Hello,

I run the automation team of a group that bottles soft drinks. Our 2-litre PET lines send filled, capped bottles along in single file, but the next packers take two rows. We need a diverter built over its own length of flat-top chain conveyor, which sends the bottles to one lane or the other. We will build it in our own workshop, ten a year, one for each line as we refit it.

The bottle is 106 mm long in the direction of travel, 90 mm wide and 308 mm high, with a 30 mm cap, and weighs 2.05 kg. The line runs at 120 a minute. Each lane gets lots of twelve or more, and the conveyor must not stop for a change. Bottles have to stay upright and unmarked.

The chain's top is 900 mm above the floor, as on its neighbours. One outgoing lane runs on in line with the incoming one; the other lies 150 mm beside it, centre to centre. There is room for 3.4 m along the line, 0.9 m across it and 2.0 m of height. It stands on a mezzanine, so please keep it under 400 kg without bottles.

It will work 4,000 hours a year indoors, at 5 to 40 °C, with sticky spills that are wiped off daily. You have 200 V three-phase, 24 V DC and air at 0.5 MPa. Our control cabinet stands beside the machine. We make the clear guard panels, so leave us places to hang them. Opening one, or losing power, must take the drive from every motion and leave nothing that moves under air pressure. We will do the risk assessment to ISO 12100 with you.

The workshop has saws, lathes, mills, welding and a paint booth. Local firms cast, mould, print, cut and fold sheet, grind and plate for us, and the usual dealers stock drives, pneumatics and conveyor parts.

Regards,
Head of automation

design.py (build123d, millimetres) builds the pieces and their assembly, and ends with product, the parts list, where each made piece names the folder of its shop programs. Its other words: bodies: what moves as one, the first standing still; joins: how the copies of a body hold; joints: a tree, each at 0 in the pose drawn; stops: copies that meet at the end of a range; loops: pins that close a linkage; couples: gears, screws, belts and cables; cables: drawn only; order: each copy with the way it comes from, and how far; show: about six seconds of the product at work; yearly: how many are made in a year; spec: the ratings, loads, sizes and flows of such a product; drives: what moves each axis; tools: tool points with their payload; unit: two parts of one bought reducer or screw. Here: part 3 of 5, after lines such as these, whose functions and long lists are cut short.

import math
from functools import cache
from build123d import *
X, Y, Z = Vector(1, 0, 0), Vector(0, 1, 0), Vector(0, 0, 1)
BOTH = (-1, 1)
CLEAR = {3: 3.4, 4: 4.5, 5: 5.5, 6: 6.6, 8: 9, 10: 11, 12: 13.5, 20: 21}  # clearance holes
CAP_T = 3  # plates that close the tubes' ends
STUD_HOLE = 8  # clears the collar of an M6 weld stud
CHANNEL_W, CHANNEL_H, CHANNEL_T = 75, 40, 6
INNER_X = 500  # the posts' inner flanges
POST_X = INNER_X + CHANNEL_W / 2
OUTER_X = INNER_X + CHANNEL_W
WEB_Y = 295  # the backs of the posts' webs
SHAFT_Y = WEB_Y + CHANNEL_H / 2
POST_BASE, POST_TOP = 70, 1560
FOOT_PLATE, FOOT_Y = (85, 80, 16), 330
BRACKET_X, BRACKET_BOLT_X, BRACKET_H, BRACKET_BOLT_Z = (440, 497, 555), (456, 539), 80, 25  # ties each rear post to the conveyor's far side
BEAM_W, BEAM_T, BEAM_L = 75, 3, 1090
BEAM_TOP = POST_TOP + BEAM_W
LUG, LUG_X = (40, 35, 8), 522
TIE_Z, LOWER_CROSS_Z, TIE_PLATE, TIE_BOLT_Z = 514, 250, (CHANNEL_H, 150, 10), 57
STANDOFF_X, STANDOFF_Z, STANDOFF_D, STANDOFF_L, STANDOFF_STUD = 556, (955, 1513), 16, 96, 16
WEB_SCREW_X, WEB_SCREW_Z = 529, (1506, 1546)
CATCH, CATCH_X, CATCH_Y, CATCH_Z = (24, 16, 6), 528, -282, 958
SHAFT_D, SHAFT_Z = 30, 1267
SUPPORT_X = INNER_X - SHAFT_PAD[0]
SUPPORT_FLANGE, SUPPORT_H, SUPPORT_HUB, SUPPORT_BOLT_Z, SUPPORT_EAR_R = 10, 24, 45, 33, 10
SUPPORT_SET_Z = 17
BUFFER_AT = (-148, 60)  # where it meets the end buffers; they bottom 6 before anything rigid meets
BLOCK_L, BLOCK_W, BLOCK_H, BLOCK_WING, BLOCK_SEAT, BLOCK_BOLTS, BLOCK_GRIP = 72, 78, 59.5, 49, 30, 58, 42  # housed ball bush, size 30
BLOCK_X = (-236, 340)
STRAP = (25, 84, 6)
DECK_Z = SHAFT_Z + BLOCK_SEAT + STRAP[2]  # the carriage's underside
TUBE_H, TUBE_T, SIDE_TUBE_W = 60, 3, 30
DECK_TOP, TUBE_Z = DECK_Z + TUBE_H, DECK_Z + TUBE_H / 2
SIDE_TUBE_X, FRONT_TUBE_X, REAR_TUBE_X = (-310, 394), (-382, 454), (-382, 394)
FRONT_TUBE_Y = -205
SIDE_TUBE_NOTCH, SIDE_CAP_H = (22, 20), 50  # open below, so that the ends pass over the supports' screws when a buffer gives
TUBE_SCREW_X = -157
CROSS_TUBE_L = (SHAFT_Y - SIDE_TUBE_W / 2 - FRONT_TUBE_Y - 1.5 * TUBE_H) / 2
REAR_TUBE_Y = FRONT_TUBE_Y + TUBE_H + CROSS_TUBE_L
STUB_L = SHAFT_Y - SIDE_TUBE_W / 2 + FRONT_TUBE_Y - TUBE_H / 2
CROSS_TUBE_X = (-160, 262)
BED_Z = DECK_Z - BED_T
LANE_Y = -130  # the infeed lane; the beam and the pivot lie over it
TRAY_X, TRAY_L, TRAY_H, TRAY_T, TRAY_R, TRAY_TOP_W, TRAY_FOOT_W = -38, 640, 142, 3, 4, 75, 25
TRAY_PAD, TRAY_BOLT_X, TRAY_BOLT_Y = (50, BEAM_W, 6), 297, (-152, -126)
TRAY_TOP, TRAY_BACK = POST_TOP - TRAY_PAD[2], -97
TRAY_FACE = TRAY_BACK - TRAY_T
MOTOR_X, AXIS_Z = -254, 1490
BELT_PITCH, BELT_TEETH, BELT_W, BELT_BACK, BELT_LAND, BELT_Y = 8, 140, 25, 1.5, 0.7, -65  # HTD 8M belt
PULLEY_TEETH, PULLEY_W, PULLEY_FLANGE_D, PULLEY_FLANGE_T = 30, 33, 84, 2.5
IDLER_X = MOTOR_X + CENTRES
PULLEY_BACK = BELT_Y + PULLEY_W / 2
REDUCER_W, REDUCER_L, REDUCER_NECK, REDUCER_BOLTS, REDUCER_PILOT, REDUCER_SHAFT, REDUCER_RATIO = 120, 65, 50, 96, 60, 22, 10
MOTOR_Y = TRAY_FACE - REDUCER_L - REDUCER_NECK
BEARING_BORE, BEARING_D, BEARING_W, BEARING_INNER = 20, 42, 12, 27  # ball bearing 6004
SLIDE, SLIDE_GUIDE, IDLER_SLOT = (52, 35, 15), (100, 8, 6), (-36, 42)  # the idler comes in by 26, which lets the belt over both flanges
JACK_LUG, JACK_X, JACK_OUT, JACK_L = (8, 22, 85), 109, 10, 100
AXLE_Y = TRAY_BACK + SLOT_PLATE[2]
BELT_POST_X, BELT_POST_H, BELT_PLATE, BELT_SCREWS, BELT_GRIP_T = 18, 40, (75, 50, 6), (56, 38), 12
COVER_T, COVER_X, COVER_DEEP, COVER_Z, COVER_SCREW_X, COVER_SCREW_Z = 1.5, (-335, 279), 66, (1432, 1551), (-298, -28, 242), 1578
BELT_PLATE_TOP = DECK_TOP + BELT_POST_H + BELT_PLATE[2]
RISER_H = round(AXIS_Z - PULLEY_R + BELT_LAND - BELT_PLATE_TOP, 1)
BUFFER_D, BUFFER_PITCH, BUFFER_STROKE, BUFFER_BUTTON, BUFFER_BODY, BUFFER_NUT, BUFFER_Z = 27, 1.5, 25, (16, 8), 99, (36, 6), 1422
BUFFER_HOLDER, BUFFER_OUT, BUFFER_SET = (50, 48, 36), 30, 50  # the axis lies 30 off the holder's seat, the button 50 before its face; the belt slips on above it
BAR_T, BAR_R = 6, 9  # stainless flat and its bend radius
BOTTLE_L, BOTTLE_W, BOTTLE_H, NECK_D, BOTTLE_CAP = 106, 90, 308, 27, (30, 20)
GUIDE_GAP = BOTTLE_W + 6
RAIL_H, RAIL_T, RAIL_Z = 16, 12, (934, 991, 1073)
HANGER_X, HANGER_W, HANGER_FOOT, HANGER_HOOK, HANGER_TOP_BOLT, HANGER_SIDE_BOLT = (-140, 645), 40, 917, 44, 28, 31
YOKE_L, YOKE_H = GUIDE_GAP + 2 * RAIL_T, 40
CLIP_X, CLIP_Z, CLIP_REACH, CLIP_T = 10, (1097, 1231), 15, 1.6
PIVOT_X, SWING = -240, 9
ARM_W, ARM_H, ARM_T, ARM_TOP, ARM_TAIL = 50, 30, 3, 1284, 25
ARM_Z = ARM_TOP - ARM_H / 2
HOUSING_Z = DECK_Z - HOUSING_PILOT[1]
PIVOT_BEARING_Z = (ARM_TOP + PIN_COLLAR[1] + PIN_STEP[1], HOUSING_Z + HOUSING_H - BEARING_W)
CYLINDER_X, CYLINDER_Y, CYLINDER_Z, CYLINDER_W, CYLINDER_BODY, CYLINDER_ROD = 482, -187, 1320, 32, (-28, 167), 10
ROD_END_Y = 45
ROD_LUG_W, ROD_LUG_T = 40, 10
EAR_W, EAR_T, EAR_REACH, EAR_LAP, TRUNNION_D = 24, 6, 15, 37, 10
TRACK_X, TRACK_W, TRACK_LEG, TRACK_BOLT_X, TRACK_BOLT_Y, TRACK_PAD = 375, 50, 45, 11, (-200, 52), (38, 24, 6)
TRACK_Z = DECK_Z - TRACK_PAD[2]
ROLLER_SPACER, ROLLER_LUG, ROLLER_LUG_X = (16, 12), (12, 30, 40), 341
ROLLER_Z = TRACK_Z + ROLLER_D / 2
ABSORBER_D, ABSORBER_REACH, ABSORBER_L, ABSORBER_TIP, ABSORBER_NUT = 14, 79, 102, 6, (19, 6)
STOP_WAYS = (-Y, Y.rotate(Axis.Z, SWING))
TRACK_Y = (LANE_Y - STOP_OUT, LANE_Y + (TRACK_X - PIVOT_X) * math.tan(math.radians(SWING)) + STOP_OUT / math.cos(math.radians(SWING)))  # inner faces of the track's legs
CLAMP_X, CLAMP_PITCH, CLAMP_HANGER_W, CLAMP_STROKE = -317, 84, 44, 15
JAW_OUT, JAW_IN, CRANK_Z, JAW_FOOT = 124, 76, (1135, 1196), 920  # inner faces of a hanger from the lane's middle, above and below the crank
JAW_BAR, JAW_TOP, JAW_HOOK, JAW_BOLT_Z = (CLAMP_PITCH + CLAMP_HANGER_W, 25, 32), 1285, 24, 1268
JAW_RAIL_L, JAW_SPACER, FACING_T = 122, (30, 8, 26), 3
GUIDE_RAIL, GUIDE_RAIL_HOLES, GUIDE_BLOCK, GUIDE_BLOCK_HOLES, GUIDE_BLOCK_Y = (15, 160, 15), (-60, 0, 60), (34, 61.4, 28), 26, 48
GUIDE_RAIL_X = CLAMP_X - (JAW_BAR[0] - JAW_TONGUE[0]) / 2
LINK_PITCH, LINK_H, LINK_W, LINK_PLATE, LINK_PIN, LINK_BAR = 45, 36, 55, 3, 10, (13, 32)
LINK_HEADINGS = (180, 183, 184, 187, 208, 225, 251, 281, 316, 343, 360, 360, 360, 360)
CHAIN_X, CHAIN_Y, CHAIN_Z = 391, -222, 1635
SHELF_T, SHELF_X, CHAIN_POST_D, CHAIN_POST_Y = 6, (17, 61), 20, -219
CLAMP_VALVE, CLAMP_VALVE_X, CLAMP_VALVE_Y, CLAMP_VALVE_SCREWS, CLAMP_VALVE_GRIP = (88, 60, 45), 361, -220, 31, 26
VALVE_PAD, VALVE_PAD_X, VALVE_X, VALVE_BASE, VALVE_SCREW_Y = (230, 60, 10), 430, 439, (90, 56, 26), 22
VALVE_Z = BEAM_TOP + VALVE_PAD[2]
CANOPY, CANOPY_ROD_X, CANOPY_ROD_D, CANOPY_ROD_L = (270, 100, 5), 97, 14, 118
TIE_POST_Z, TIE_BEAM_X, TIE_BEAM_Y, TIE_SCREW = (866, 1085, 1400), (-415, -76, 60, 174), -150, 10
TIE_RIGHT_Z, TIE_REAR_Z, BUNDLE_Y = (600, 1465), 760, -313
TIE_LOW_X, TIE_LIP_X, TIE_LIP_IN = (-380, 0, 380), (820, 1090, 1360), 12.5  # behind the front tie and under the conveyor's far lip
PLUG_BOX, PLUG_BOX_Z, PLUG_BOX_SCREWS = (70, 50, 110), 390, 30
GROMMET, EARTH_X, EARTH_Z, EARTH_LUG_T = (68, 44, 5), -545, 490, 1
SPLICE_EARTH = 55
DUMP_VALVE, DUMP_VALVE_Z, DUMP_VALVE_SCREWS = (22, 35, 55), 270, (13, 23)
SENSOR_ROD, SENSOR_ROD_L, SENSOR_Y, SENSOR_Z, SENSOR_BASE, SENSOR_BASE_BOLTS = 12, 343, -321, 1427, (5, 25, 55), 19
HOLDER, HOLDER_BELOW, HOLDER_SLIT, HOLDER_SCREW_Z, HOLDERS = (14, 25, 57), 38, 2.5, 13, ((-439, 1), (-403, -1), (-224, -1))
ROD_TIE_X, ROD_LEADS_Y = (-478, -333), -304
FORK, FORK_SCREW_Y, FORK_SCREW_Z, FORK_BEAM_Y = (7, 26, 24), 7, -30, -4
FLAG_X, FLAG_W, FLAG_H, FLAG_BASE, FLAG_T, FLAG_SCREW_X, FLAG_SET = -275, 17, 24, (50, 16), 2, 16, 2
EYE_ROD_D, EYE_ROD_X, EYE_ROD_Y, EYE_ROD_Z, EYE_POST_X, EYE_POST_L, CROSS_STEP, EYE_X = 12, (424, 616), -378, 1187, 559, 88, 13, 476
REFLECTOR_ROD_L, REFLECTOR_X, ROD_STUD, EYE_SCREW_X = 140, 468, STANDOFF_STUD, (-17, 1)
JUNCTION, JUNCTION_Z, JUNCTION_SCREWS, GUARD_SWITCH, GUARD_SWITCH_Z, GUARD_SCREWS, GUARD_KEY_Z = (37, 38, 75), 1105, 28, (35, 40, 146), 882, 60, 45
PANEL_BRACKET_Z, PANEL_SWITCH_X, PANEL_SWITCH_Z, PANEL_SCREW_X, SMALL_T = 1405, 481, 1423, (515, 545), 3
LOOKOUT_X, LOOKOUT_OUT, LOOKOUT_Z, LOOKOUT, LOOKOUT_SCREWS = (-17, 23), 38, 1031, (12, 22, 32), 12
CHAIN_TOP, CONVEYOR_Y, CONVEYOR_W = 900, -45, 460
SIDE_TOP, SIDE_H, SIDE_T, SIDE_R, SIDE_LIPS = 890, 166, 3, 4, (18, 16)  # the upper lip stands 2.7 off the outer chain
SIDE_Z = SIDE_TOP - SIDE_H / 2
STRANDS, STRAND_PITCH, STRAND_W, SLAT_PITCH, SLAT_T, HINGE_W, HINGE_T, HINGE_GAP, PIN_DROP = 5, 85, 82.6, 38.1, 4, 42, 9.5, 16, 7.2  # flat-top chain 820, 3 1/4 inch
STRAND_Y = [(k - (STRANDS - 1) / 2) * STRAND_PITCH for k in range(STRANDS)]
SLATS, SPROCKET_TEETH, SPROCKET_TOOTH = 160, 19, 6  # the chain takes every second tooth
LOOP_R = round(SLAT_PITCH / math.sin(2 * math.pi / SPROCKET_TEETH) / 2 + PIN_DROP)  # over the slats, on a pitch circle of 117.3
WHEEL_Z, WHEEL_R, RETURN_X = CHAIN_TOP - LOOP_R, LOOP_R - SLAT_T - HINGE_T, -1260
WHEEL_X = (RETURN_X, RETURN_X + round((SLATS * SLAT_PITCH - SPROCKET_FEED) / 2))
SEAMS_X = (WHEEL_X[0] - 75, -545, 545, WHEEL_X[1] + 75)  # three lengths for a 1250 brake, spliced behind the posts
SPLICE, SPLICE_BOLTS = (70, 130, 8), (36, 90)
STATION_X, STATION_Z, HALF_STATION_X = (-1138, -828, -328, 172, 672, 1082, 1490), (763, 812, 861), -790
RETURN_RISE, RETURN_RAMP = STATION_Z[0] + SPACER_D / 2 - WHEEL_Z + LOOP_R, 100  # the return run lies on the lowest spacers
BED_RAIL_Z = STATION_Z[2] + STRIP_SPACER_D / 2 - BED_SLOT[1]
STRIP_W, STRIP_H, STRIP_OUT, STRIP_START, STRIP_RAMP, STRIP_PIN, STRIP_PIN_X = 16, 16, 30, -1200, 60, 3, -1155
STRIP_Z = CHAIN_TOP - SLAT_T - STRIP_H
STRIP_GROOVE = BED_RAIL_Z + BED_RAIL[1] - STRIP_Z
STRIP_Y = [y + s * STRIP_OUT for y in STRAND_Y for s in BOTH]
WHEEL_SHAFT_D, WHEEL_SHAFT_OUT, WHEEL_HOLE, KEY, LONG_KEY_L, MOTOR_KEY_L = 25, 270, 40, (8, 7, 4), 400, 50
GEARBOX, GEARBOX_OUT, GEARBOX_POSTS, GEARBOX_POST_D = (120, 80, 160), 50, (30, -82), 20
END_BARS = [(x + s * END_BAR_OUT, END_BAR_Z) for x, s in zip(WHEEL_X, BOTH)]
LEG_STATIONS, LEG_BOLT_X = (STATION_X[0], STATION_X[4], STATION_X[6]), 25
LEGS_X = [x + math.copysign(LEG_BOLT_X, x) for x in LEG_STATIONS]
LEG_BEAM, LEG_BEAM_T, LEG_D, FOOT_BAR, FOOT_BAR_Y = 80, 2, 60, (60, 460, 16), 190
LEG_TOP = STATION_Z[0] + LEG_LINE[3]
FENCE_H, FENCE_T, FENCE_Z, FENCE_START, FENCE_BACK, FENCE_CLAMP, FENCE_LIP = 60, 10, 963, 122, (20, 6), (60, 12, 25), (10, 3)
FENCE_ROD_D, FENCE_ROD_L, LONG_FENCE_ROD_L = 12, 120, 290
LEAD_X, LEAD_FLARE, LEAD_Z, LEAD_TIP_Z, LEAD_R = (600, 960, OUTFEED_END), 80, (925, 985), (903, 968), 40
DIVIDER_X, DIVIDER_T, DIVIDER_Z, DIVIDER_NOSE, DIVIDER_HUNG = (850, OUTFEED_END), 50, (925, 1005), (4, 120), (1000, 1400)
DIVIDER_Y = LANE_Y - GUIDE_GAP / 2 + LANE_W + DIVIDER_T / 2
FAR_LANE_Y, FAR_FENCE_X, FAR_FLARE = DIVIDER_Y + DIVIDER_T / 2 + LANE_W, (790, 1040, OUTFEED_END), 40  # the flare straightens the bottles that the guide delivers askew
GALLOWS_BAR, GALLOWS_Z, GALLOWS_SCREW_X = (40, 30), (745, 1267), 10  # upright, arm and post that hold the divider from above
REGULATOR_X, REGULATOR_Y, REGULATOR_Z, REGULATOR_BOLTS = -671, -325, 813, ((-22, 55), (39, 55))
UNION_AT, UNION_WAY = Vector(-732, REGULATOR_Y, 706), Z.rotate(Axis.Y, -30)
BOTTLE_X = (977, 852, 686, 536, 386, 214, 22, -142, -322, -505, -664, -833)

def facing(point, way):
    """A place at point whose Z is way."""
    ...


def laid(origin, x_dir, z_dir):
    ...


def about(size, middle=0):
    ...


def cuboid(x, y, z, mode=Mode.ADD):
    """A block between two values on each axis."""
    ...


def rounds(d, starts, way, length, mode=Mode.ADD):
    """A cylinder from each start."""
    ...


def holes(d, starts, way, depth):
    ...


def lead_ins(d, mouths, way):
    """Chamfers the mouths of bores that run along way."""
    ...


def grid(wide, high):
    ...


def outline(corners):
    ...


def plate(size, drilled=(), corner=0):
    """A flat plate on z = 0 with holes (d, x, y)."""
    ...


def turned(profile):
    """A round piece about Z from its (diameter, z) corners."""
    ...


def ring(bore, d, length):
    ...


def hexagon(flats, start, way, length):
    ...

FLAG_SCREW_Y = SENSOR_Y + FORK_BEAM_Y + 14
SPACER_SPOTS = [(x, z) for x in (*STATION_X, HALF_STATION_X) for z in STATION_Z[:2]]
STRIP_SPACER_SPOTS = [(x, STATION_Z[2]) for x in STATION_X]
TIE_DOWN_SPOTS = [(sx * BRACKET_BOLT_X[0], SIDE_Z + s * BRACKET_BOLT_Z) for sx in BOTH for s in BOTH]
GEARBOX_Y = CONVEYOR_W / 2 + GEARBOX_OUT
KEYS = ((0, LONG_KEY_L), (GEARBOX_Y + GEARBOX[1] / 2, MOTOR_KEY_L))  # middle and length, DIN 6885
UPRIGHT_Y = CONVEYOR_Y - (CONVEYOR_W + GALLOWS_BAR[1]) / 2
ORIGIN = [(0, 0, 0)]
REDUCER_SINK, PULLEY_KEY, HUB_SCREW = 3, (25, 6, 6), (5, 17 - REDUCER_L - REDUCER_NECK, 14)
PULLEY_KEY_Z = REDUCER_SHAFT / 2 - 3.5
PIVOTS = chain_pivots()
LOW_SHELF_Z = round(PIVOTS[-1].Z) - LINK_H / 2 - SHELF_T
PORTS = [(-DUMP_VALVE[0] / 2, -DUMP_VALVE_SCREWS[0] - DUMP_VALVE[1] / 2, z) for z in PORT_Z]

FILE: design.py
def make_regulator_bowl():
    return turned([(0, -116), (12, -116), (12, -106), (34, -102), (42, -96), (42, -70), (36, -68), (36, -24), (0, -24)])


def make_regulator_bonnet():
    """With its setting knob and the bracket that it hangs by."""
    back = CONVEYOR_Y - CONVEYOR_W / 2 - REGULATOR_Y
    with BuildPart() as piece:
        add(turned([(0, 22), (46, 22), (46, 28), (36, 34), (36, 38), (44, 38), (44, 46), (33, 46), (35, 52), (34, 84), (30, 87), (0, 87)]))
        cuboid((-30, 26), (-22, back), (36, 39))
        cuboid((-32, 50), (back - 3, back), (36, 67))
        holes(STUD_HOLE, [(x, back, z) for x, z in REGULATOR_BOLTS], -Y, 3)
    return piece.part


def chain_loop(r):
    """The outline at r from the wheels' axes; the return run rises onto the spacers."""
    span = WHEEL_X[1] - WHEEL_X[0]
    with BuildSketch() as face:
        with BuildLine():
            Line((0, r), (span, r))
            ThreePointArc((span, r), (span + r, 0), (span, -r))
            Polyline((span, -r), (span - RETURN_RAMP, RETURN_RISE - r), (RETURN_RAMP, RETURN_RISE - r), (0, -r))
            ThreePointArc((0, -r), (-r, 0), (0, r))
        make_face()
    return face.sketch


def make_strand():
    span = WHEEL_X[1] - WHEEL_X[0]
    with BuildPart() as piece:
        with BuildSketch(Plane.XZ):
            add(chain_loop(LOOP_R))
            add(chain_loop(LOOP_R - SLAT_T), mode=Mode.SUBTRACT)
            with Locations((span / 2, LOOP_R)), GridLocations(SLAT_PITCH, 0, int(span / SLAT_PITCH), 1):
                Rectangle(2, SLAT_T, mode=Mode.SUBTRACT)
        extrude(amount=STRAND_W / 2, both=True)
        for s in BOTH:
            with BuildSketch(Plane.XZ.offset(s * HINGE_GAP / 2)):
                add(chain_loop(LOOP_R - SLAT_T))
                add(chain_loop(WHEEL_R), mode=Mode.SUBTRACT)
                with Locations((0, 0), (span, 0)):
                    Circle(WHEEL_R, mode=Mode.SUBTRACT)
            extrude(amount=(HINGE_W - HINGE_GAP) / 2, dir=-Y * s)
    return piece.part


def make_strip_pin():
    return ring(STRIP_PIN - 1.2, STRIP_PIN, STRIP_W)


WHEEL_HUB, WHEEL_SET_Y = (45, 16), 29


def chain_wheel(teeth):
    with BuildPart() as piece:
        rounds(2 * WHEEL_R, [(0, -HINGE_W / 2, 0)], Y, HINGE_W)
        rounds(WHEEL_HUB[0], [(0, HINGE_W / 2, 0)], Y, WHEEL_HUB[1])
        if teeth:
            rim = [(r * math.cos(a), r * math.sin(a)) for k in range(teeth) for r, part in ((WHEEL_R - 1, 0), (WHEEL_R + SPROCKET_TOOTH, 0.3), (WHEEL_R + SPROCKET_TOOTH, 0.45), (WHEEL_R - 1, 0.75))
                   for a in [2 * math.pi * (k + part) / teeth]]
            extrude(Plane.XZ * outline(rim), amount=HINGE_GAP / 2 - 0.5, both=True)
            cuboid(about(KEY[0] + 0.04), about(2 * HINGE_W), (0, WHEEL_SHAFT_D / 2 + 3.3), Mode.SUBTRACT)
        else:
            rounds(2 * (WHEEL_R + SPROCKET_TOOTH), [(0, 0.5 - HINGE_GAP / 2, 0)], Y, HINGE_GAP - 1)  # the ring that guides the chain
        holes(WHEEL_SHAFT_D + 0.04, [(0, -HINGE_W / 2, 0)], Y, HINGE_W + WHEEL_HUB[1])
        for y, way in ((-HINGE_W / 2, Y), (HINGE_W / 2 + WHEEL_HUB[1], -Y)):
            lead_ins(WHEEL_SHAFT_D + 0.04, [(0, y, 0)], way)
        holes(8, [(0, WHEEL_SET_Y, 0)], X, WHEEL_HUB[0] / 2)
    return piece.part


UCFL_A = 130  # length of the flange
UCFL_W = 68  # width of the flange
UCFL_E = 99  # bolt spacing
UCFL_HOLE = 16  # bolt hole
UCFL_G = 14  # flange thickness
UCFL_HUB = 27  # height of the housing
UCFL_I = 16  # height of the bearing's middle
UCFL_BORE = 25  # shaft diameter
UCFL_SEAT = 52  # ball seat of the insert
UCFL_B = 34.1  # inner ring's length
UCFL_SHORT = 14.3  # inner ring from the middle to its short end
UCFL_BO = 17  # insert's outer ring width
UCFL_RIM = 33.7  # inner ring's outside
UCFL_GRUB, UCFL_GRUBS = 6, (X.rotate(Axis.Z, -150), X.rotate(Axis.Z, -30))  # two grub screws, 120 degrees apart
UCFL_GRUB_Z = UCFL_I - UCFL_SHORT + UCFL_B - 5

def make_flange_bearing():
    with BuildPart() as housing:
        with BuildSketch():
            Circle(UCFL_W / 2)
            with Locations((-UCFL_E / 2, 0), (UCFL_E / 2, 0)):
                Circle((UCFL_A - UCFL_E) / 2)
            make_hull()
        extrude(amount=UCFL_G)
        fillet(housing.edges().group_by(Axis.Z)[-1], 1.5)
        with Locations((0, 0, UCFL_G)):
            Cone(UCFL_W / 2 - 2, 0.46 * UCFL_W, UCFL_HUB - UCFL_G, align=(Align.CENTER, Align.CENTER, Align.MIN))
        with Locations(Pos(0, 0, (UCFL_G + UCFL_HUB) / 2 + 1) * Rot(0, 0, -50) * Rot(0, 90, 0)):  # the grease nipple
            Cylinder(3.5, UCFL_W / 2 + 4, align=(Align.CENTER, Align.CENTER, Align.MIN))
            Cylinder(2.2, UCFL_W / 2 + 8, align=(Align.CENTER, Align.CENTER, Align.MIN))
        with Locations((0, 0, UCFL_I)):
            Sphere(UCFL_SEAT / 2 + 0.05, mode=Mode.SUBTRACT)  # the insert swivels in this seat
        with Locations((0, 0, UCFL_I / 2)):
            Box(UCFL_SEAT + 0.1, UCFL_BO + 0.6, UCFL_I, mode=Mode.SUBTRACT)  # the insert goes in here, turned on edge
        Cylinder(0.43 * UCFL_W, 0.7 * UCFL_G, mode=Mode.SUBTRACT)  # the back is hollow
        with Locations((-UCFL_E / 2, 0), (UCFL_E / 2, 0)):
            Cylinder(UCFL_HOLE / 2, 3 * UCFL_G, mode=Mode.SUBTRACT)
    return housing.part


def make_flange_bearing_insert():
    with BuildPart() as ring:
        with Locations((0, 0, UCFL_I)):
            Sphere(UCFL_SEAT / 2)
            Cylinder(UCFL_SEAT, UCFL_BO, mode=Mode.INTERSECT)
            Cylinder(UCFL_RIM / 2 + 0.05, UCFL_BO, mode=Mode.SUBTRACT)
            with Locations((0, 0, -UCFL_BO / 2), (0, 0, UCFL_BO / 2)):
                Cylinder(0.2 * UCFL_RIM + 0.3 * UCFL_SEAT, 2.4, mode=Mode.SUBTRACT)  # the seals lie a little deep
    return ring.part


def make_flange_bearing_ring():
    with BuildPart() as ring:
        rounds(UCFL_RIM, [(0, 0, UCFL_I - UCFL_SHORT)], Z, UCFL_B)
        chamfer(ring.edges().filter_by(GeomType.CIRCLE), 0.6)
        Cylinder(UCFL_BORE / 2, 3 * UCFL_B, mode=Mode.SUBTRACT)
        lead_ins(UCFL_BORE, [(0, 0, UCFL_I - UCFL_SHORT)], Z)
        for way in UCFL_GRUBS:
            holes(UCFL_GRUB, [(0, 0, UCFL_GRUB_Z)], way, UCFL_RIM)
    return ring.part


def make_gear_motor():
    """Origin: on the hollow shaft, at the face toward the conveyor; the motor hangs below."""
    wide, deep, high = GEARBOX
    low = wide / 2 - high
    with BuildPart() as piece:
        cuboid(about(wide), (0, deep), (low, wide / 2))
        fillet(piece.edges().filter_by(Axis.Y), 14)
        rounds(116, [(0, deep / 2, low)], -Z, 150)
        rounds(122, [(0, deep / 2, low - 150)], -Z, 50)
        cuboid((-88, -50), about(56, deep / 2), (low - 90, low - 25))
        holes(40.1, ORIGIN, Y, deep)
        holes(70.1, [(0, 29.9, 0)], Y, 20.2)
        holes(10, [(s * GEARBOX_POSTS[0], 0, GEARBOX_POSTS[1]) for s in BOTH], Y, 20)
    return piece.part


def make_gear_motor_hub():
    with BuildPart() as piece:
        rounds(40, ORIGIN, Y, GEARBOX[1])
        rounds(70, [(0, 30, 0)], Y, 20)  # the output wheel
        holes(WHEEL_SHAFT_D + 0.02, ORIGIN, Y, GEARBOX[1])
        lead_ins(WHEEL_SHAFT_D + 0.02, ORIGIN, Y)
        cuboid(about(KEY[0] + 0.04), (0, GEARBOX[1]), (0, WHEEL_SHAFT_D / 2 + 3.3), Mode.SUBTRACT)
    return piece.part


FENCE_BRACKET_T, FENCE_BRACKET_TOP = 15, 120


def make_fence_bracket():
    """Origin: at its bolt, on the conveyor's side; it stands out toward -Y."""
    rod = FENCE_Z - STATION_Z[2]
    with BuildPart() as piece:
        extrude(Plane.XZ * outline([(-22, -37), (22, -37), (42, 5), (42, 25), (-42, 25), (-42, 5)]), amount=FENCE_BRACKET_T, dir=-Y)
        with BuildSketch(Plane.XY.offset(16)):
            with Locations((0, -20)):
                RectangleRounded(38, 40, 8)
        extrude(amount=FENCE_BRACKET_TOP - 16)
        holes(CLEAR[10], ORIGIN, -Y, FENCE_BRACKET_T)
        holes(FENCE_ROD_D + 0.1, [(0, 0, rod)], -Y, 40)
        holes(8, [(0, -20, FENCE_BRACKET_TOP)], -Z, FENCE_BRACKET_TOP - rod)
    return piece.part


def make_star_knob():
    """Its stud's tip is the origin."""
    with BuildPart() as piece:
        add(turned([(0, 0), (6, 0), (8, 1), (8, 16), (20, 16), (22, 28), (44, 32), (44, 38), (30, 41), (0, 41)]))
        with Locations((0, 0, 35)), PolarLocations(27, 6):
            Cylinder(8, 20, mode=Mode.SUBTRACT)
    return piece.part


def make_fence_clamp():
    return plate((FENCE_CLAMP[0], FENCE_CLAMP[2], FENCE_CLAMP[1]), [(CLEAR[6], 0, 0)], 6)


BOTTLE_SHOULDER, BOTTLE_WAIST, BOTTLE_RIBS = 225, 134, (34, 49, 64, 79, 94, 109, 158, 173, 188, 203)


def make_bottle():
    neck = BOTTLE_H - BOTTLE_CAP[1]
    levels = [(0, 20), (14, 0)]  # height, and how much narrower it is there
    for z in sorted((*BOTTLE_RIBS, BOTTLE_WAIST)):
        half, deep = (9, 8) if z == BOTTLE_WAIST else (3, 4)
        levels += [(z - half, 0), (z, deep), (z + half, 0)]
    with BuildPart() as piece:
        for z, less in (*levels, (BOTTLE_SHOULDER, 0)):
            with BuildSketch(Plane.XY.offset(z)) as section:
                Rectangle(BOTTLE_L - less, BOTTLE_W - less)
                chamfer(section.vertices(), 15)
        for z, long, wide in ((BOTTLE_SHOULDER + 22, 82, 72), (neck - 10, 34, 34)):
            with BuildSketch(Plane.XY.offset(z)) as section:
                Rectangle(long, wide)
                chamfer(section.vertices(), wide * 0.26)
        loft(ruled=True)
        rounds(NECK_D, [(0, 0, neck - 10)], Z, 10)
        rounds(NECK_D + 6, [(0, 0, neck - 4)], Z, 2)
    return piece.part


def make_bottle_cap():
    d, neck = BOTTLE_CAP[0], BOTTLE_H - BOTTLE_CAP[1]
    return turned([(0, neck), (d, neck), (d, BOTTLE_H - 1.5), (d - 3, BOTTLE_H), (0, BOTTLE_H)])


# ---------------------------------------------------------------- standard fasteners
CAP_HEAD = {3: (5.5, 2.5), 4: (7, 3), 5: (8.5, 4), 6: (10, 5), 8: (13, 6)}  # ISO 4762: head, key
FLANGE_HEAD = {6: (10, 6.6, 14.2), 8: (13, 8.1, 18), 10: (15, 9.2, 22.3), 12: (16, 11.5, 26.6)}  # DIN 6921: flats, height, flange
FLANGE_NUT = {6: (10, 14.2), 8: (13, 17.9), 10: (15, 21.8), 12: (18, 26)}  # DIN 6923: flats, flange
PLAIN_NUT = {8: (13, 6.8), 10: (16, 5), 12: (17, 4), 14: ABSORBER_NUT, 16: (24, 14.8), 20: (30, 18)}  # flats, height


def key_socket(flats, top, depth):
    with BuildPart() as piece:
        hexagon(flats, (0, 0, top), -Z, depth)
    return piece.part


def shank(d, length):
    return [(0, -length), (0.8 * d, -length), (d, 0.1 * d - length)]


@cache
def cap_screw(d, length):
    head, key = CAP_HEAD[d]
    with BuildPart() as piece:
        add(turned(shank(d, length) + [(d, 0), (head, 0), (head, 0.9 * d), (head - 0.2 * d, d), (0, d)]))
        add(key_socket(key, d, 0.55 * d), mode=Mode.SUBTRACT)
    return piece.part


@cache
def sunk_screw(d, length):
    with BuildPart() as piece:
        add(turned(shank(d, length) + [(d, -0.62 * d), (2.24 * d, 0), (0, 0)]))
        add(key_socket({3: 2, 5: 3, 6: 4}[d], 0, 0.4 * d), mode=Mode.SUBTRACT)
    return piece.part


@cache
def button_screw(d, length):
    with BuildPart() as piece:
        add(turned(shank(d, length) + [(d, 0), (1.9 * d, 0), (1.9 * d, 0.08 * d), (1.5 * d, 0.36 * d), (0.8 * d, 0.55 * d), (0, 0.55 * d)]))
        add(key_socket({3: 2, 4: 2.5, 5: 3, 6: 4}[d], 0.55 * d, 0.32 * d), mode=Mode.SUBTRACT)
    return piece.part


@cache
def set_screw(d, length):
    with BuildPart() as piece:
        add(turned(shank(d, length) + [(d, 0), (0, 0)]))
        add(key_socket(d / 2, 0, d / 2), mode=Mode.SUBTRACT)
    return piece.part


@cache
def flange_bolt(d, length):
    flats, high, flange = FLANGE_HEAD[d]
    with BuildPart() as piece:
        add(turned(shank(d, length) + [(d, 0), (flange, 0), (flange, 0.15 * d), (flats, 0.3 * d), (0, 0.3 * d)]))
        hexagon(flats, (0, 0, 0), Z, high)
    return piece.part


@cache
def hex_bolt(d, length):
    with BuildPart() as piece:
        add(turned(shank(d, length) + [(d, 0), (0, 0)]))
        hexagon(PLAIN_NUT[d][0], (0, 0, 0), Z, {8: 5.3, 10: 6.4}[d])
    return piece.part


@cache
def thumb_screw(d, length):
    return turned(shank(d, length) + [(d, 0), (29, 0), (30, 0.5), (30, 5.5), (29, 6), (0, 6)])


@cache
def flange_nut(d, _=0):
    flats, flange = FLANGE_NUT[d]
    with BuildPart() as piece:
        add(turned([(0, 0), (flange, 0), (flange, 0.15 * d), (flats, 0.3 * d), (0, 0.3 * d)]))
        hexagon(flats, (0, 0, 0), Z, d)
        Hole(d / 2)
    return piece.part


@cache
def plain_nut(d, _=0):
    with BuildPart() as piece:
        hexagon(PLAIN_NUT[d][0], (0, 0, 0), Z, PLAIN_NUT[d][1])
        Hole(d / 2)
    return piece.part


# ---------------------------------------------------------------- where each copy stands
def seats(way, points):
    return [facing(p, way) for p in points]


def turn(s):
    """Half a turn for the far one (s = 1) of a pair across the lane."""
    return Rot(0, 0, 90 + 90 * s)


def side_y(s, out=0):
    """The outer face of the conveyor's near (-1) or far (1) side, or a place out from it."""
    return CONVEYOR_Y + s * (CONVEYOR_W / 2 + out)


FLIP = Rot(180, 0, 0)
CORNERS = [(sx, sy) for sx in BOTH for sy in BOTH]
BLOCKS = [(x, s * SHAFT_Y) for s in BOTH for x in BLOCK_X]
BLOCK_HOLES = [(x + u, y + v) for x, y in BLOCKS for u, v in grid(BLOCK_BOLTS, BLOCK_BOLTS)]
LUGS = [(sx * LUG_X, LANE_Y + sy * (BEAM_W + LUG[1]) / 2) for sx, sy in CORNERS]
GUIDE_HANGERS = [Pos(x, LANE_Y + s * YOKE_L / 2, ARM_TOP) * turn(s) for s in BOTH for x in HANGER_X]
JAW_RAILS = [(s, z) for s in BOTH for z in RAIL_Z]
FEET = [(sx * POST_X, sy * FOOT_Y) for sx, sy in CORNERS] + [(x, CONVEYOR_Y + s * FOOT_BAR_Y) for x in LEGS_X for s in BOTH]
FENCE_MOUNTS = [(x, s, face) for xs, s, face in ((STATION_X[:2], -1, LANE_Y - GUIDE_GAP / 2), (STATION_X[-2:], -1, LANE_Y - GUIDE_GAP / 2),
                (STATION_X[-2:], 1, FAR_LANE_Y), (STATION_X[:2], 1, LANE_Y + GUIDE_GAP / 2)) for x in xs]  # x, side, the fence's face
FENCES = [Pos(STATION_X[0], LANE_Y - GUIDE_GAP / 2, FENCE_Z), Pos(STATION_X[0], LANE_Y + GUIDE_GAP / 2, FENCE_Z) * FLIP]
FENCE_CLAMPS = [facing((x, face + s * (FENCE_T + FENCE_BACK[1]), FENCE_Z), Y * s) for x, s, face in FENCE_MOUNTS]
FENCE_RODS = [at * Pos(0, 0, FENCE_CLAMP[1]) for at in FENCE_CLAMPS]
TIES = [laid((-OUTER_X, BUNDLE_Y, z), Z, -X) for z in TIE_POST_Z] + [Pos(x, TIE_BEAM_Y, BEAM_TOP) for x in TIE_BEAM_X]
TIES += [laid((OUTER_X, BUNDLE_Y, z), Z, X) for z in TIE_RIGHT_Z] + seats(Y, [(x, -WEB_Y, TIE_Z) for x in TIE_LOW_X])
TIES += seats(-Z, [(x, side_y(1, -TIE_LIP_IN), SIDE_TOP - SIDE_H) for x in TIE_LIP_X]) + [laid((OUTER_X, -BUNDLE_Y, TIE_REAR_Z), Z, X)]
STUDS = [(facing((x, LANE_Y + BEAM_W / 2, COVER_SCREW_Z), Y), COVER_T) for x in COVER_SCREW_X]  # each with the thickness of what it holds
STUDS += [(facing((x, -WEB_Y, PANEL_BRACKET_Z), Y), SMALL_T) for x in PANEL_SCREW_X]
STUDS += [(facing((REGULATOR_X + x, side_y(-1), REGULATOR_Z + z), -Y), 3) for x, z in REGULATOR_BOLTS]
END_GUARDS = [Pos(x, CONVEYOR_Y, z) * turn(-s) for (x, z), s in zip(END_BARS, BOTH)]
EARTHS = [facing((EARTH_X, -WEB_Y, EARTH_Z), Y), laid((SEAMS_X[1], side_y(-1, -SIDE_T - SPLICE[2]), SIDE_Z - SPLICE_EARTH), Z, Y)]
CATCHES = [Pos(s * CATCH_X, CATCH_Y, POST_TOP) for s in BOTH] + [laid((INNER_X, -SHAFT_Y, CATCH_Z), Z, -X)]
SUPPORTS = [laid((sx * SUPPORT_X, sy * SHAFT_Y, SHAFT_Z), Z * -sx * sy, X * -sx) for sx, sy in CORNERS]
BUFFERS = [laid((BELT_POST_X + s * BELT_PLATE[0] / 2 + at, AXLE_Y + BUFFER_OUT, BUFFER_Z), Z * -s, X * s) for s, at in zip(BOTH, BUFFER_AT)]
TRACK_LEGS = [facing((TRACK_X, y, ARM_Z), way) for y, way in zip(TRACK_Y, STOP_WAYS)]
JAWS = [Pos(CLAMP_X, LANE_Y + s * JAW_OUT, JAW_TOP) * turn(s) for s in BOTH]
THRUSTERS = [Pos(CLAMP_X, LANE_Y, BED_Z) * turn(s) for s in BOTH]
GUARD_SWITCHES = [Pos(OUTER_X, s * SHAFT_Y, GUARD_SWITCH_Z) for s in BOTH]
UNITS = [facing((x, side_y(s), WHEEL_Z), Y * s) for x in WHEEL_X for s in BOTH]
BEARINGS = seats(Y, [(IDLER_X, y, AXIS_Z) for y in (PULLEY_BACK - PULLEY_W, PULLEY_BACK - BEARING_W)]) + [Pos(PIVOT_X, LANE_Y, z) for z in PIVOT_BEARING_Z]
ON_REDUCER, ON_MOTOR = Pos(MOTOR_X, TRAY_FACE, AXIS_Z), Pos(MOTOR_X, MOTOR_Y, AXIS_Z)
ON_CYLINDER, ON_ROD_END = Pos(CYLINDER_X, CYLINDER_Y, CYLINDER_Z), Pos(CYLINDER_X, ROD_END_Y, CYLINDER_Z)
ON_ROLLER = facing((ROLLER_LUG_X + ROLLER_LUG[0] / 2 + ROLLER_SPACER[1], LANE_Y, ROLLER_Z), X)
ON_REGULATOR, ON_JUNCTION = Pos(REGULATOR_X, REGULATOR_Y, REGULATOR_Z), Pos(OUTER_X, -SHAFT_Y, JUNCTION_Z)
ON_GEARBOX = Pos(WHEEL_X[1], CONVEYOR_Y + GEARBOX_Y, WHEEL_Z)
HANGER_FACE = YOKE_L / 2 + BAR_T  # outer faces of the guide's hangers, from the lane's middle
LOOKOUT_AT = Vector(HANGER_X[1] + LOOKOUT_X[1], LANE_Y - HANGER_FACE + 8 - LOOKOUT_OUT, LOOKOUT_Z)
PANEL_AT, DUMP_VALVE_AT = Vector(PANEL_SWITCH_X, -WEB_Y, PANEL_SWITCH_Z), Vector(-OUTER_X, -SHAFT_Y, DUMP_VALVE_Z)
TRAY_FLOOR = TRAY_TOP - TRAY_H + TRAY_T
BELT_LANDS_Z = BELT_PLATE_TOP + RISER_H
CHAIN_ENDS = [Pos(PIVOTS[0]), Pos(PIVOTS[-1].X, CHAIN_Y, round(PIVOTS[-1].Z))]
FORKS = [(x + s * (HOLDER[0] + FORK[0]) / 2, SENSOR_Y, SENSOR_Z + FORK_SCREW_Z) for x, s in HOLDERS]

PLACES = {
    "Front left post": [Pos(-POST_X, -WEB_Y, POST_BASE)],
    "Front right post": [Pos(POST_X, -WEB_Y, POST_BASE)],
    "Rear left post": [Pos(-POST_X, WEB_Y, POST_BASE)],
    "Rear right post": [Pos(POST_X, WEB_Y, POST_BASE)],
    "Left portal tube": [Pos(-POST_X, 0, POST_TOP - BEAM_W / 2)],
    "Right portal tube": [Pos(POST_X, 0, POST_TOP - BEAM_W / 2)],
    "Foot plate": [Pos(x, y, POST_BASE - FOOT_PLATE[2]) for x, y in FEET[:4]],
    "Levelling foot": [Pos(x, y, 0) * turn(math.copysign(1, y)) for x, y in FEET],
    "Frame bracket": [Pos(0, side_y(1), SIDE_Z) * Rot(0, 90 - 90 * s, 0) for s in BOTH],
    "Side weld nut": seats(-Y, [(x, side_y(1, -SIDE_T), z) for x, z in TIE_DOWN_SPOTS]),
    "Shaft pad": [facing((sx * INNER_X, sy * SHAFT_Y, SHAFT_Z), X * -sx) for sx, sy in CORNERS],
    "Weld stud": [Pos(x, y, POST_TOP) for x, y in LUGS],
    "Small stud": [at for at, _ in STUDS],
    "Weld nut": [facing((sx * STANDOFF_X, sy * WEB_Y, STANDOFF_Z[1]), Y * -sy) for sx, sy in CORNERS],
    "Tie": [laid((0, s * WEB_Y, TIE_Z), Z * -s, X) for s in BOTH],
    "Lower cross member": [laid((s * (POST_X - CHANNEL_H / 2), 0, LOWER_CROSS_Z), Z * s, Y) for s in BOTH],
    "Tie plate": [facing((sx * INNER_X, sy * SHAFT_Y, TIE_Z), X * -sx) for sy, sx in CORNERS] + [facing((sx * POST_X, sy * WEB_Y, LOWER_CROSS_Z), Y * -sy) for sx, sy in CORNERS],
    "Beam": [Pos(0, LANE_Y, POST_TOP + BEAM_W / 2)],
    "Beam cap": [facing((s * (BEAM_L / 2 - CAP_T), LANE_Y, POST_TOP + BEAM_W / 2), X * s) for s in BOTH],
    "Beam lug": [Pos(x, y, POST_TOP) for x, y in LUGS],
    "Tray pad": [Pos(TRAY_X + s * TRAY_BOLT_X, LANE_Y, TRAY_TOP) for s in BOTH],
    "Valve pad": [Pos(VALVE_PAD_X, LANE_Y, BEAM_TOP)],
    "Beam shelf": [CHAIN_ENDS[0] * Pos(0, 0, -LINK_H / 2 - SHELF_T)],
    "Standoff": [facing((sx * STANDOFF_X, sy * (WEB_Y + CHANNEL_T), z), Y * sy) for z in STANDOFF_Z for sx, sy in CORNERS],
    "Guard catch": CATCHES,
    "Canopy rod": [Pos(VALVE_PAD_X + s * CANOPY_ROD_X, LANE_Y, VALVE_Z) for s in BOTH],
    "Canopy": [Pos(VALVE_PAD_X, LANE_Y, VALVE_Z + CANOPY_ROD_L)],
    "Shaft": seats(X, [(0, s * SHAFT_Y, SHAFT_Z) for s in BOTH]),
    "Shaft support": SUPPORTS,
    "End buffer": BUFFERS,
    "Buffer holder": [at * Pos(0, 0, BUFFER_SET) for at in BUFFERS],
    "Buffer nut": [at * Pos(0, 0, BUFFER_SET) * FLIP for at in BUFFERS],
    "Bush block": [Pos(x, y, SHAFT_Z) for x, y in BLOCKS],
    "Front side tube": [Pos(0, -SHAFT_Y, TUBE_Z)],
    "Rear side tube": [Pos(0, SHAFT_Y, TUBE_Z)],
    "Front long tube": [Pos(0, FRONT_TUBE_Y, TUBE_Z)],
    "Rear long tube": [Pos(0, REAR_TUBE_Y, TUBE_Z)],
    "Cross tube": [Pos(x, y + (TUBE_H + CROSS_TUBE_L) / 2, TUBE_Z) * Rot(0, 0, 90) for y, xs in ((FRONT_TUBE_Y, (*CROSS_TUBE_X, BELT_POST_X)), (REAR_TUBE_Y, CROSS_TUBE_X)) for x in xs],
    "Stub tube": [Pos(x, FRONT_TUBE_Y - (TUBE_H + STUB_L) / 2, TUBE_Z) * Rot(0, 0, 90) for x in CROSS_TUBE_X],
    "Side tube cap": [facing((x, sy * SHAFT_Y, DECK_TOP - (SIDE_CAP_H + 1) / 2), X * s) for sy in BOTH for x, s in zip(SIDE_TUBE_X, BOTH)],
    "Long tube cap": [facing((x, y, TUBE_Z), X * s) for y, span in ((FRONT_TUBE_Y, FRONT_TUBE_X), (REAR_TUBE_Y, REAR_TUBE_X)) for x, s in zip(span, BOTH)],
    "Block strap": [Pos(x + s * BLOCK_BOLTS / 2, y, DECK_Z - STRAP[2]) for x, y in BLOCKS for s in BOTH],
    "Bed plate": [Pos(PIVOT_X, LANE_Y, BED_Z)],
    "Belt post": [Pos(BELT_POST_X, BELT_Y, DECK_TOP)],
    "Belt plate": [Pos(BELT_POST_X, BELT_Y, DECK_TOP + BELT_POST_H)],
    "Belt riser": [Pos(BELT_POST_X, BELT_Y, BELT_PLATE_TOP)],
    "Belt grip": [Pos(BELT_POST_X, BELT_Y, BELT_LANDS_Z)],
    "Chain post": [Pos(PIVOTS[-1].X + sum(SHELF_X) / 2, CHAIN_POST_Y, DECK_TOP)],
    "Carriage shelf": [Pos(PIVOTS[-1].X, CHAIN_Y, LOW_SHELF_Z)],
    "Upper ear": [ON_CYLINDER * Pos(0, 0, CYLINDER_W / 2 + 1)],
    "Lower ear": [Pos(CYLINDER_X, CYLINDER_Y, DECK_Z - EAR_T)],
    "Track pad": [Pos(TRACK_X, y, TRACK_Z) for y in TRACK_BOLT_Y],
    "Roller track": [Pos(TRACK_X, 0, TRACK_Z)],
    "Shock absorber": [at * Pos(0, 0, -ABSORBER_REACH) for at in TRACK_LEGS],
    "Flag": [Pos(FLAG_X, SENSOR_Y + FORK_BEAM_Y, DECK_TOP)],
    "Clamp valve": [Pos(CLAMP_VALVE_X, CLAMP_VALVE_Y, DECK_TOP)],
    "Tray": [Pos(TRAY_X, TRAY_BACK, AXIS_Z)],
    "Tray rib": [laid((TRAY_X + k * (TRAY_L - TRAY_T) / 2 + TRAY_T / 2, TRAY_FACE, TRAY_FLOOR), -Y, -X) for k in (-1, 0, 1)],
    "Jack lug": [laid((JACK_X + JACK_LUG[0] / 2, TRAY_FACE, TRAY_FLOOR), -Y, -X)],
    "Slide guide": seats(-Y, [(IDLER_X + sum(IDLER_SLOT) / 2, TRAY_FACE, AXIS_Z + s * (SLIDE[1] + SLIDE_GUIDE[1] + 1) / 2) for s in BOTH]),
    "Idler slide": seats(-Y, [(IDLER_X, TRAY_FACE, AXIS_Z)]),
    "Slot plate": seats(Y, [(IDLER_X + sum(IDLER_SLOT) / 2, TRAY_BACK, AXIS_Z)]),
    "Buffer plate": seats(Y, [(MOTOR_X, TRAY_BACK, AXIS_Z)]),
    "Idler axle": seats(Y, [(IDLER_X, AXLE_Y, AXIS_Z)]),
    "Idler sleeve": [BEARINGS[0] * Pos(0, 0, BEARING_W)],
    "Idler pulley": [Pos(IDLER_X, BELT_Y, AXIS_Z)],
    "End washer": seats(Y, [(x, PULLEY_BACK, AXIS_Z) for x in (MOTOR_X, IDLER_X)]) + seats(-Z, [(PIVOT_X, LANE_Y, ARM_TOP - ARM_H)]),
    "Bearing outer ring": BEARINGS,
    "Bearing inner ring": BEARINGS,
    "Servo motor": [ON_MOTOR],
    "Servo rotor": [ON_MOTOR],
    "Reducer case": [ON_REDUCER],
    "Reducer input": [ON_REDUCER],
    "Reducer output": [ON_REDUCER],
    "Pulley key": [Pos(MOTOR_X, BELT_Y, AXIS_Z + PULLEY_KEY_Z) * Rot(0, 0, 90)],
    "Drive pulley": [Pos(MOTOR_X, BELT_Y, AXIS_Z)],
    "Belt": [Pos(MOTOR_X, BELT_Y, AXIS_Z)],
    "Pivot housing": [Pos(PIVOT_X, LANE_Y, HOUSING_Z)],
    "Pivot pin": [Pos(PIVOT_X, LANE_Y, ARM_TOP)],
    "Pivot sleeve": [BEARINGS[2] * Pos(0, 0, BEARING_W)],
    "Pivot cap": [BEARINGS[3] * Pos(0, 0, BEARING_W)],
    "Arm head": [Pos(PIVOT_X, LANE_Y, ARM_Z)],
    "Arm tube": [Pos(sum(HANGER_X) / 2, LANE_Y, ARM_Z)],
    "Yoke": [Pos(x, LANE_Y, ARM_TOP) for x in HANGER_X],
    "Roller lug": seats(X, [(ROLLER_LUG_X - ROLLER_LUG[0] / 2, LANE_Y, ARM_TOP + ROLLER_LUG[2] / 2)]),
    "Roller spacer": [ON_ROLLER * Pos(0, 0, -ROLLER_SPACER[1])],
    "Roller stud": [ON_ROLLER],
    "Roller": [ON_ROLLER],
    "Rod lug": [Pos(CYLINDER_X, ROD_END_Y, ARM_TOP)],
    "Rod end spacer": [Pos(CYLINDER_X, ROD_END_Y, ARM_TOP + ROD_LUG_T)],
    "Rod end body": [ON_ROD_END * Rot(-90, 0, 0)],
    "Rod end ball": [ON_ROD_END * Rot(-90, 0, 0)],
    "Swing barrel": [ON_CYLINDER],
    "Swing switch": [ON_CYLINDER],
    "Swing rod": [ON_CYLINDER],
    "Trunnion pin": [ON_CYLINDER * facing(Z * s * (CYLINDER_W / 2 + 1.5 + EAR_T), Z * s) for s in BOTH],
    "Guide hanger": GUIDE_HANGERS[:1] + GUIDE_HANGERS[2:],
    "Outlet hanger": GUIDE_HANGERS[1:2],
    "Lead clip": seats(-Y, [(HANGER_X[1] + CLIP_X, LANE_Y - HANGER_FACE, z) for z in CLIP_Z]),
    "Long rail": [Pos(0, LANE_Y + s * (GUIDE_GAP + RAIL_T) / 2, z) * Rot(90 + 90 * s, 0, 0) for s, z in JAW_RAILS],
    "Lookout bracket": [Pos(HANGER_X[1], LANE_Y - HANGER_FACE, LOOKOUT_Z)],
    "Lookout": [Pos(LOOKOUT_AT)],
    "Jaw guide rail": [Pos(GUIDE_RAIL_X, LANE_Y, BED_Z)],
    "Jaw guide block": [Pos(GUIDE_RAIL_X, LANE_Y + s * GUIDE_BLOCK_Y, BED_Z) for s in BOTH],
    "Thruster body": THRUSTERS,
    "Thruster rod": THRUSTERS,
    "Near jaw bar": JAWS[:1],
    "Far jaw bar": JAWS[1:],
    "Clamp hanger": [Pos(CLAMP_X + sx * CLAMP_PITCH / 2, LANE_Y + s * JAW_OUT, JAW_TOP) * turn(s) for s, sx in CORNERS],
    "Jaw spacer": [facing((CLAMP_X + sx * CLAMP_PITCH / 2, LANE_Y + s * JAW_IN, z), Y * -s) for s, z in JAW_RAILS for sx in BOTH],
    "Jaw rail": [facing((CLAMP_X, LANE_Y + s * (JAW_IN - JAW_SPACER[1]), z), Y * -s) for s, z in JAW_RAILS],
    "Jaw facing": [facing((CLAMP_X, LANE_Y + s * (JAW_IN - JAW_SPACER[1] - RAIL_T), z), Y * -s) for s, z in JAW_RAILS],
    "Chain link": [Pos(p) * Rot(0, -heading, 0) for p, heading in zip(PIVOTS, LINK_HEADINGS)],
    "Fixed chain bracket": CHAIN_ENDS[:1],
    "Moving chain bracket": CHAIN_ENDS[1:],
    "Swing valve": [Pos(VALVE_X, LANE_Y, VALVE_Z)],
    "Cable tie": TIES,
    "Rod tie": [Pos(x, SENSOR_Y, SENSOR_Z) for x in ROD_TIE_X],
    "Dump valve": [Pos(DUMP_VALVE_AT)],
    **{name: seats(-Y, [DUMP_VALVE_AT + port]) for name, port in zip(("Air coupling", "Silencer"), PORTS)},
    "Plug box": [Pos(-POST_X, -WEB_Y, PLUG_BOX_Z)],
    "Cable grommet": [Pos(-POST_X, PLUG_BOX[1] / 2 - WEB_Y, PLUG_BOX_Z + PLUG_BOX[2] / 2)],
    "Earth lug": EARTHS,
    "Belt cover": [Pos(0, LANE_Y + BEAM_W / 2, COVER_SCREW_Z)],
    "Sensor base": seats(X, [(-INNER_X, SENSOR_Y, SENSOR_Z)]),
    "Sensor rod": seats(X, [(SENSOR_BASE[0] - INNER_X, SENSOR_Y, SENSOR_Z)]),
    "Sensor holder": [Pos(x, SENSOR_Y, SENSOR_Z) for x, _ in HOLDERS],
    "Fork sensor": [Pos(p) for p in FORKS],

    "Eye post": seats(-Y, [(EYE_POST_X, -WEB_Y - CHANNEL_T, EYE_ROD_Z - CROSS_STEP)]),
    "Cross clamp": [Pos(EYE_POST_X, EYE_ROD_Y, EYE_ROD_Z - CROSS_STEP)],
    "Eye rod": seats(X, [(EYE_ROD_X[0], EYE_ROD_Y, EYE_ROD_Z)]),
    "Eye clamp": [Pos(EYE_X, EYE_ROD_Y, EYE_ROD_Z)],
    "Counting eye": [Pos(EYE_X, EYE_ROD_Y, EYE_ROD_Z)],
    "Reflector rod": seats(-X, [(INNER_X, SHAFT_Y, EYE_ROD_Z)]),
    "Reflector": [Pos(REFLECTOR_X, SHAFT_Y, EYE_ROD_Z)],
    "Junction box": [ON_JUNCTION],
    "Junction gland": [ON_JUNCTION],
    "Guard switch": GUARD_SWITCHES,
    "Panel bracket": [Pos(PANEL_SWITCH_X, -WEB_Y, PANEL_BRACKET_Z)],
    "Panel switch": [Pos(PANEL_AT)],
    "Regulator body": [ON_REGULATOR],
    "Regulator bowl": [ON_REGULATOR],
    "Pressure switch": [ON_REGULATOR],
    "Hose union": [facing(UNION_AT, UNION_WAY)],
    "Regulator bonnet": [ON_REGULATOR],
    **{f"{side} {part} side": [Pos(x, side_y(s), SIDE_Z)] for side, s in zip(("Near", "Far"), BOTH) for part, x in zip(("infeed", "middle", "outfeed"), SEAMS_X)},
    "Splice plate": [facing((x, side_y(s, -SIDE_T), SIDE_Z), Y * -s) for s in BOTH for x in SEAMS_X[1:3]],
    "Spacer": [Pos(x, CONVEYOR_Y, z) for x, z in SPACER_SPOTS],
    "Strip spacer": [Pos(x, CONVEYOR_Y, z) for x, z in STRIP_SPACER_SPOTS],
    "Bed rail": [Pos(0, CONVEYOR_Y + y, BED_RAIL_Z) for y in STRIP_Y],
    "Guard bar": END_GUARDS,
    "End guard": END_GUARDS,
    "Wear strip": [Pos(0, CONVEYOR_Y + y, STRIP_Z) for y in STRIP_Y],
    "Strip pin": [facing((STRIP_PIN_X, CONVEYOR_Y + y + s * STRIP_W / 2, STRIP_Z + STRIP_GROOVE / 2), Y * -s) for y, s in zip(STRIP_Y, BOTH * STRANDS)],
    "Strand": [Pos(WHEEL_X[0], CONVEYOR_Y + y, WHEEL_Z) for y in STRAND_Y],
    "Return shaft": seats(Y, [(WHEEL_X[0], CONVEYOR_Y, WHEEL_Z)]),
    "Drive shaft": [laid((WHEEL_X[1], CONVEYOR_Y, WHEEL_Z), Z, Y)],
    "Return wheel": [Pos(WHEEL_X[0], CONVEYOR_Y + y, WHEEL_Z) for y in STRAND_Y],
    "Sprocket": [Pos(WHEEL_X[1], CONVEYOR_Y + y, WHEEL_Z) for y in STRAND_Y],
    **{name: [Pos(WHEEL_X[1], CONVEYOR_Y + y, WHEEL_Z + WHEEL_SHAFT_D / 2 - KEY[2]) * Rot(0, 0, 90)] for name, (y, _) in zip(("Sprocket key", "Motor key"), KEYS)},
    "Flange bearing": UNITS,
    "Flange bearing insert": UNITS,
    "Flange bearing ring": UNITS,
    "Gearbox post": seats(Y, [(WHEEL_X[1] + s * GEARBOX_POSTS[0], side_y(1), WHEEL_Z + GEARBOX_POSTS[1]) for s in BOTH]),
    "Gear motor": [ON_GEARBOX],
    "Gear motor hub": [ON_GEARBOX],
    "Leg bracket": [Pos(x, side_y(s), STATION_Z[0]) * turn(s) for x in LEGS_X for s in BOTH],
    "Leg beam": [Pos(x, CONVEYOR_Y, LEG_TOP + LEG_BEAM / 2) for x in LEGS_X],
    "Leg tube": [Pos(x, CONVEYOR_Y, POST_BASE) for x in LEGS_X],
    "Foot bar": [Pos(x, CONVEYOR_Y, POST_BASE - FOOT_BAR[2]) for x in LEGS_X],
    "Fence": FENCES,
    "Fence back": FENCES,
    "Lead in fence": [Pos(LEAD_X[1], LANE_Y - GUIDE_GAP / 2, FENCE_Z)],
    "Far fence": [Pos(FAR_FENCE_X[1], FAR_LANE_Y, FENCE_Z)],
    "Short fence back": [Pos(0, LANE_Y - GUIDE_GAP / 2, FENCE_Z), Pos(0, FAR_LANE_Y, FENCE_Z) * FLIP],
    "Fence clamp": FENCE_CLAMPS,
    "Fence rod": FENCE_RODS[:6],
    "Long fence rod": FENCE_RODS[6:],
    "Fence bracket": [Pos(x, side_y(s), STATION_Z[2]) * turn(s) for x, s, _ in FENCE_MOUNTS],
    "Star knob": [Pos(x, side_y(s, 20), FENCE_Z + FENCE_ROD_D / 2) for x, s, _ in FENCE_MOUNTS],
    "Divider": [Pos(DIVIDER_X[0], DIVIDER_Y, DIVIDER_Z[0])],
    "Divider post": [Pos(x, DIVIDER_Y, GALLOWS_Z[1]) for x in DIVIDER_HUNG],
    **{name: [Pos(x, UPRIGHT_Y, GALLOWS_Z[1]) for x in DIVIDER_HUNG] for name in ("Divider upright", "Divider arm")},
    "Bottle": [Pos(x, LANE_Y, CHAIN_TOP) for x in BOTTLE_X],
    "Bottle cap": [Pos(x, LANE_Y, CHAIN_TOP) for x in BOTTLE_X],
}


def on_sides(spots, out):
    """Seats on both sides of the conveyor, out from their outer faces; from inside if that is negative."""
    return [facing((x, side_y(s, out), z), Y * (s if out >= 0 else -s)) for s in BOTH for x, z in spots]


BRACKET_SPOTS = [(x, STATION_Z[2]) for x in (*STATION_X[:2], *STATION_X[-2:])]
LEG_SPOTS = [(x, STATION_Z[0]) for x in LEG_STATIONS]
SIDE_SPOTS = [spot for spot in SPACER_SPOTS + STRIP_SPACER_SPOTS if spot not in BRACKET_SPOTS + LEG_SPOTS] + END_BARS
UNIT_SPOTS = [(x + s * UCFL_E / 2, WHEEL_Z) for x in WHEEL_X for s in BOTH]
REDUCER_SPOTS = [(MOTOR_X + x, AXIS_Z + z) for x, z in grid(REDUCER_BOLTS, REDUCER_BOLTS)]
FRAME_BOLTS = [at * Pos(0, s * TIE_BOLT_Z, TIE_PLATE[2]) for at in PLACES["Tie plate"] for s in BOTH]
POST_BOLTS = seats(Y, [(sx * BRACKET_BOLT_X[1], WEB_Y + CHANNEL_T, SIDE_Z + s * BRACKET_BOLT_Z) for sx, s in CORNERS])
RAIL_BOLTS = [facing((x, LANE_Y + s * HANGER_FACE, z), Y * s) for s, z in JAW_RAILS for x in HANGER_X if not (s < 0 and x == HANGER_X[1] and z > RAIL_Z[0])]

# name: kind, thread, length, seats. Flange nuts are serrated; every screw in a tapped hole goes in with thread-locking compound, which also keeps stainless from galling.
FASTENERS = {
    "Foot nut": (plain_nut, 16, 0, [Pos(x, y, POST_BASE) for x, y in FEET]),
    "Frame bolt": (hex_bolt, 10, 30, FRAME_BOLTS),
    "Frame nut": (flange_nut, 10, 0, [at * Pos(0, 0, -TIE_PLATE[2] - CHANNEL_T) * FLIP for at in FRAME_BOLTS]),
    "Tie down bolt": (flange_bolt, 8, 16, seats(Y, [(x, side_y(1, BAR_T), z) for x, z in TIE_DOWN_SPOTS])),
    "Post bolt": (flange_bolt, 8, 25, POST_BOLTS),
    "Post nut": (flange_nut, 8, 0, [at * Pos(0, 0, -CHANNEL_T - BAR_T) * FLIP for at in POST_BOLTS]),
    "Beam nut": (flange_nut, 8, 0, [Pos(x, y, POST_TOP + LUG[2]) for x, y in LUGS]),
    "Standoff nut": (plain_nut, 8, 0, [at * Pos(0, 0, -CHANNEL_T) * FLIP for at in PLACES["Standoff"][:4] + PLACES["Eye post"] + PLACES["Reflector rod"]]),
    "Guard knob": (thumb_screw, 8, 20, [at * Pos(0, 0, STANDOFF_L) for at in PLACES["Standoff"]]),
    "Web screw": (button_screw, 4, 8, seats(-Y, [(s * WEB_SCREW_X, -WEB_Y - CHANNEL_T, z) for s in BOTH for z in WEB_SCREW_Z])),
    "Catch screw": (sunk_screw, 3, 10, [at * Pos(0, 0, CATCH[2]) for at in CATCHES]),
    "Canopy screw": (flange_bolt, 6, 16, [at * Pos(0, 0, CANOPY_ROD_L + CANOPY[2]) for at in PLACES["Canopy rod"]]),
    "Support screw": (cap_screw, 8, 20, [at * Pos(s * SUPPORT_BOLT_Z, 0, SUPPORT_FLANGE) for at in SUPPORTS for s in BOTH]),
    "Shaft set screw": (set_screw, 6, 8, [at * facing((0, SHAFT_D / 2 + 8, SUPPORT_SET_Z), Y) for at in SUPPORTS]),
    "Block screw": (cap_screw, 6, 60, seats(-Z, [(x, y, SHAFT_Z + BLOCK_SEAT - BLOCK_GRIP) for x, y in BLOCK_HOLES])),
    "Block nut": (flange_nut, 6, 0, [Pos(x, y, DECK_Z) for x, y in BLOCK_HOLES]),
    "Belt screw": (cap_screw, 6, 65, [Pos(BELT_POST_X + x, BELT_Y + y, BELT_LANDS_Z + BELT_GRIP_T) for x, y in grid(*BELT_SCREWS)]),
    "Track bolt": (flange_bolt, 6, 12, seats(-Z, [(TRACK_X + s * TRACK_BOLT_X, y, TRACK_Z - BAR_T) for s in BOTH for y in TRACK_BOLT_Y])),
    "Absorber nut": (plain_nut, 14, 0, [at * seat for seat in (FLIP, Pos(0, 0, BAR_T)) for at in TRACK_LEGS]),
    "Flag screw": (button_screw, 3, 6, [Pos(FLAG_X + s * FLAG_SCREW_X, FLAG_SCREW_Y, DECK_TOP + FLAG_T) for s in BOTH]),
    "Tube screw": (button_screw, 6, 10, [Pos(TUBE_SCREW_X, -SHAFT_Y, DECK_TOP)]),
    "Clamp valve screw": (cap_screw, 3, 30, [Pos(CLAMP_VALVE_X + s * CLAMP_VALVE_SCREWS, FRONT_TUBE_Y, DECK_TOP + CLAMP_VALVE_GRIP) for s in BOTH]),
    "Swing valve screw": (cap_screw, 4, 35, [Pos(VALVE_X, LANE_Y + s * VALVE_SCREW_Y, VALVE_Z + VALVE_BASE[2]) for s in BOTH]),
    "Tray bolt": (flange_bolt, 6, 12, seats(-Z, [(TRAY_X + s * TRAY_BOLT_X, y, TRAY_TOP - TRAY_T) for s in BOTH for y in TRAY_BOLT_Y])),
    "Reducer screw": (cap_screw, 8, 80, seats(-Y, [(x, TRAY_FACE - REDUCER_L + REDUCER_SINK, z) for x, z in REDUCER_SPOTS])),
    "Reducer nut": (flange_nut, 8, 0, seats(Y, [(x, AXLE_Y, z) for x, z in REDUCER_SPOTS])),
    "Hub screw": (cap_screw, 4, 16, [ON_REDUCER * facing(HUB_SCREW, X)]),
    "Eye screw": (cap_screw, 3, 16, [Pos(EYE_X + x, EYE_ROD_Y, EYE_ROD_Z + 23) for x in EYE_SCREW_X]),
    "Wheel set screw": (set_screw, 8, 10, seats(X, [(x + WHEEL_SHAFT_D / 2 + 10, CONVEYOR_Y + y + WHEEL_SET_Y, WHEEL_Z) for x in WHEEL_X for y in STRAND_Y])),
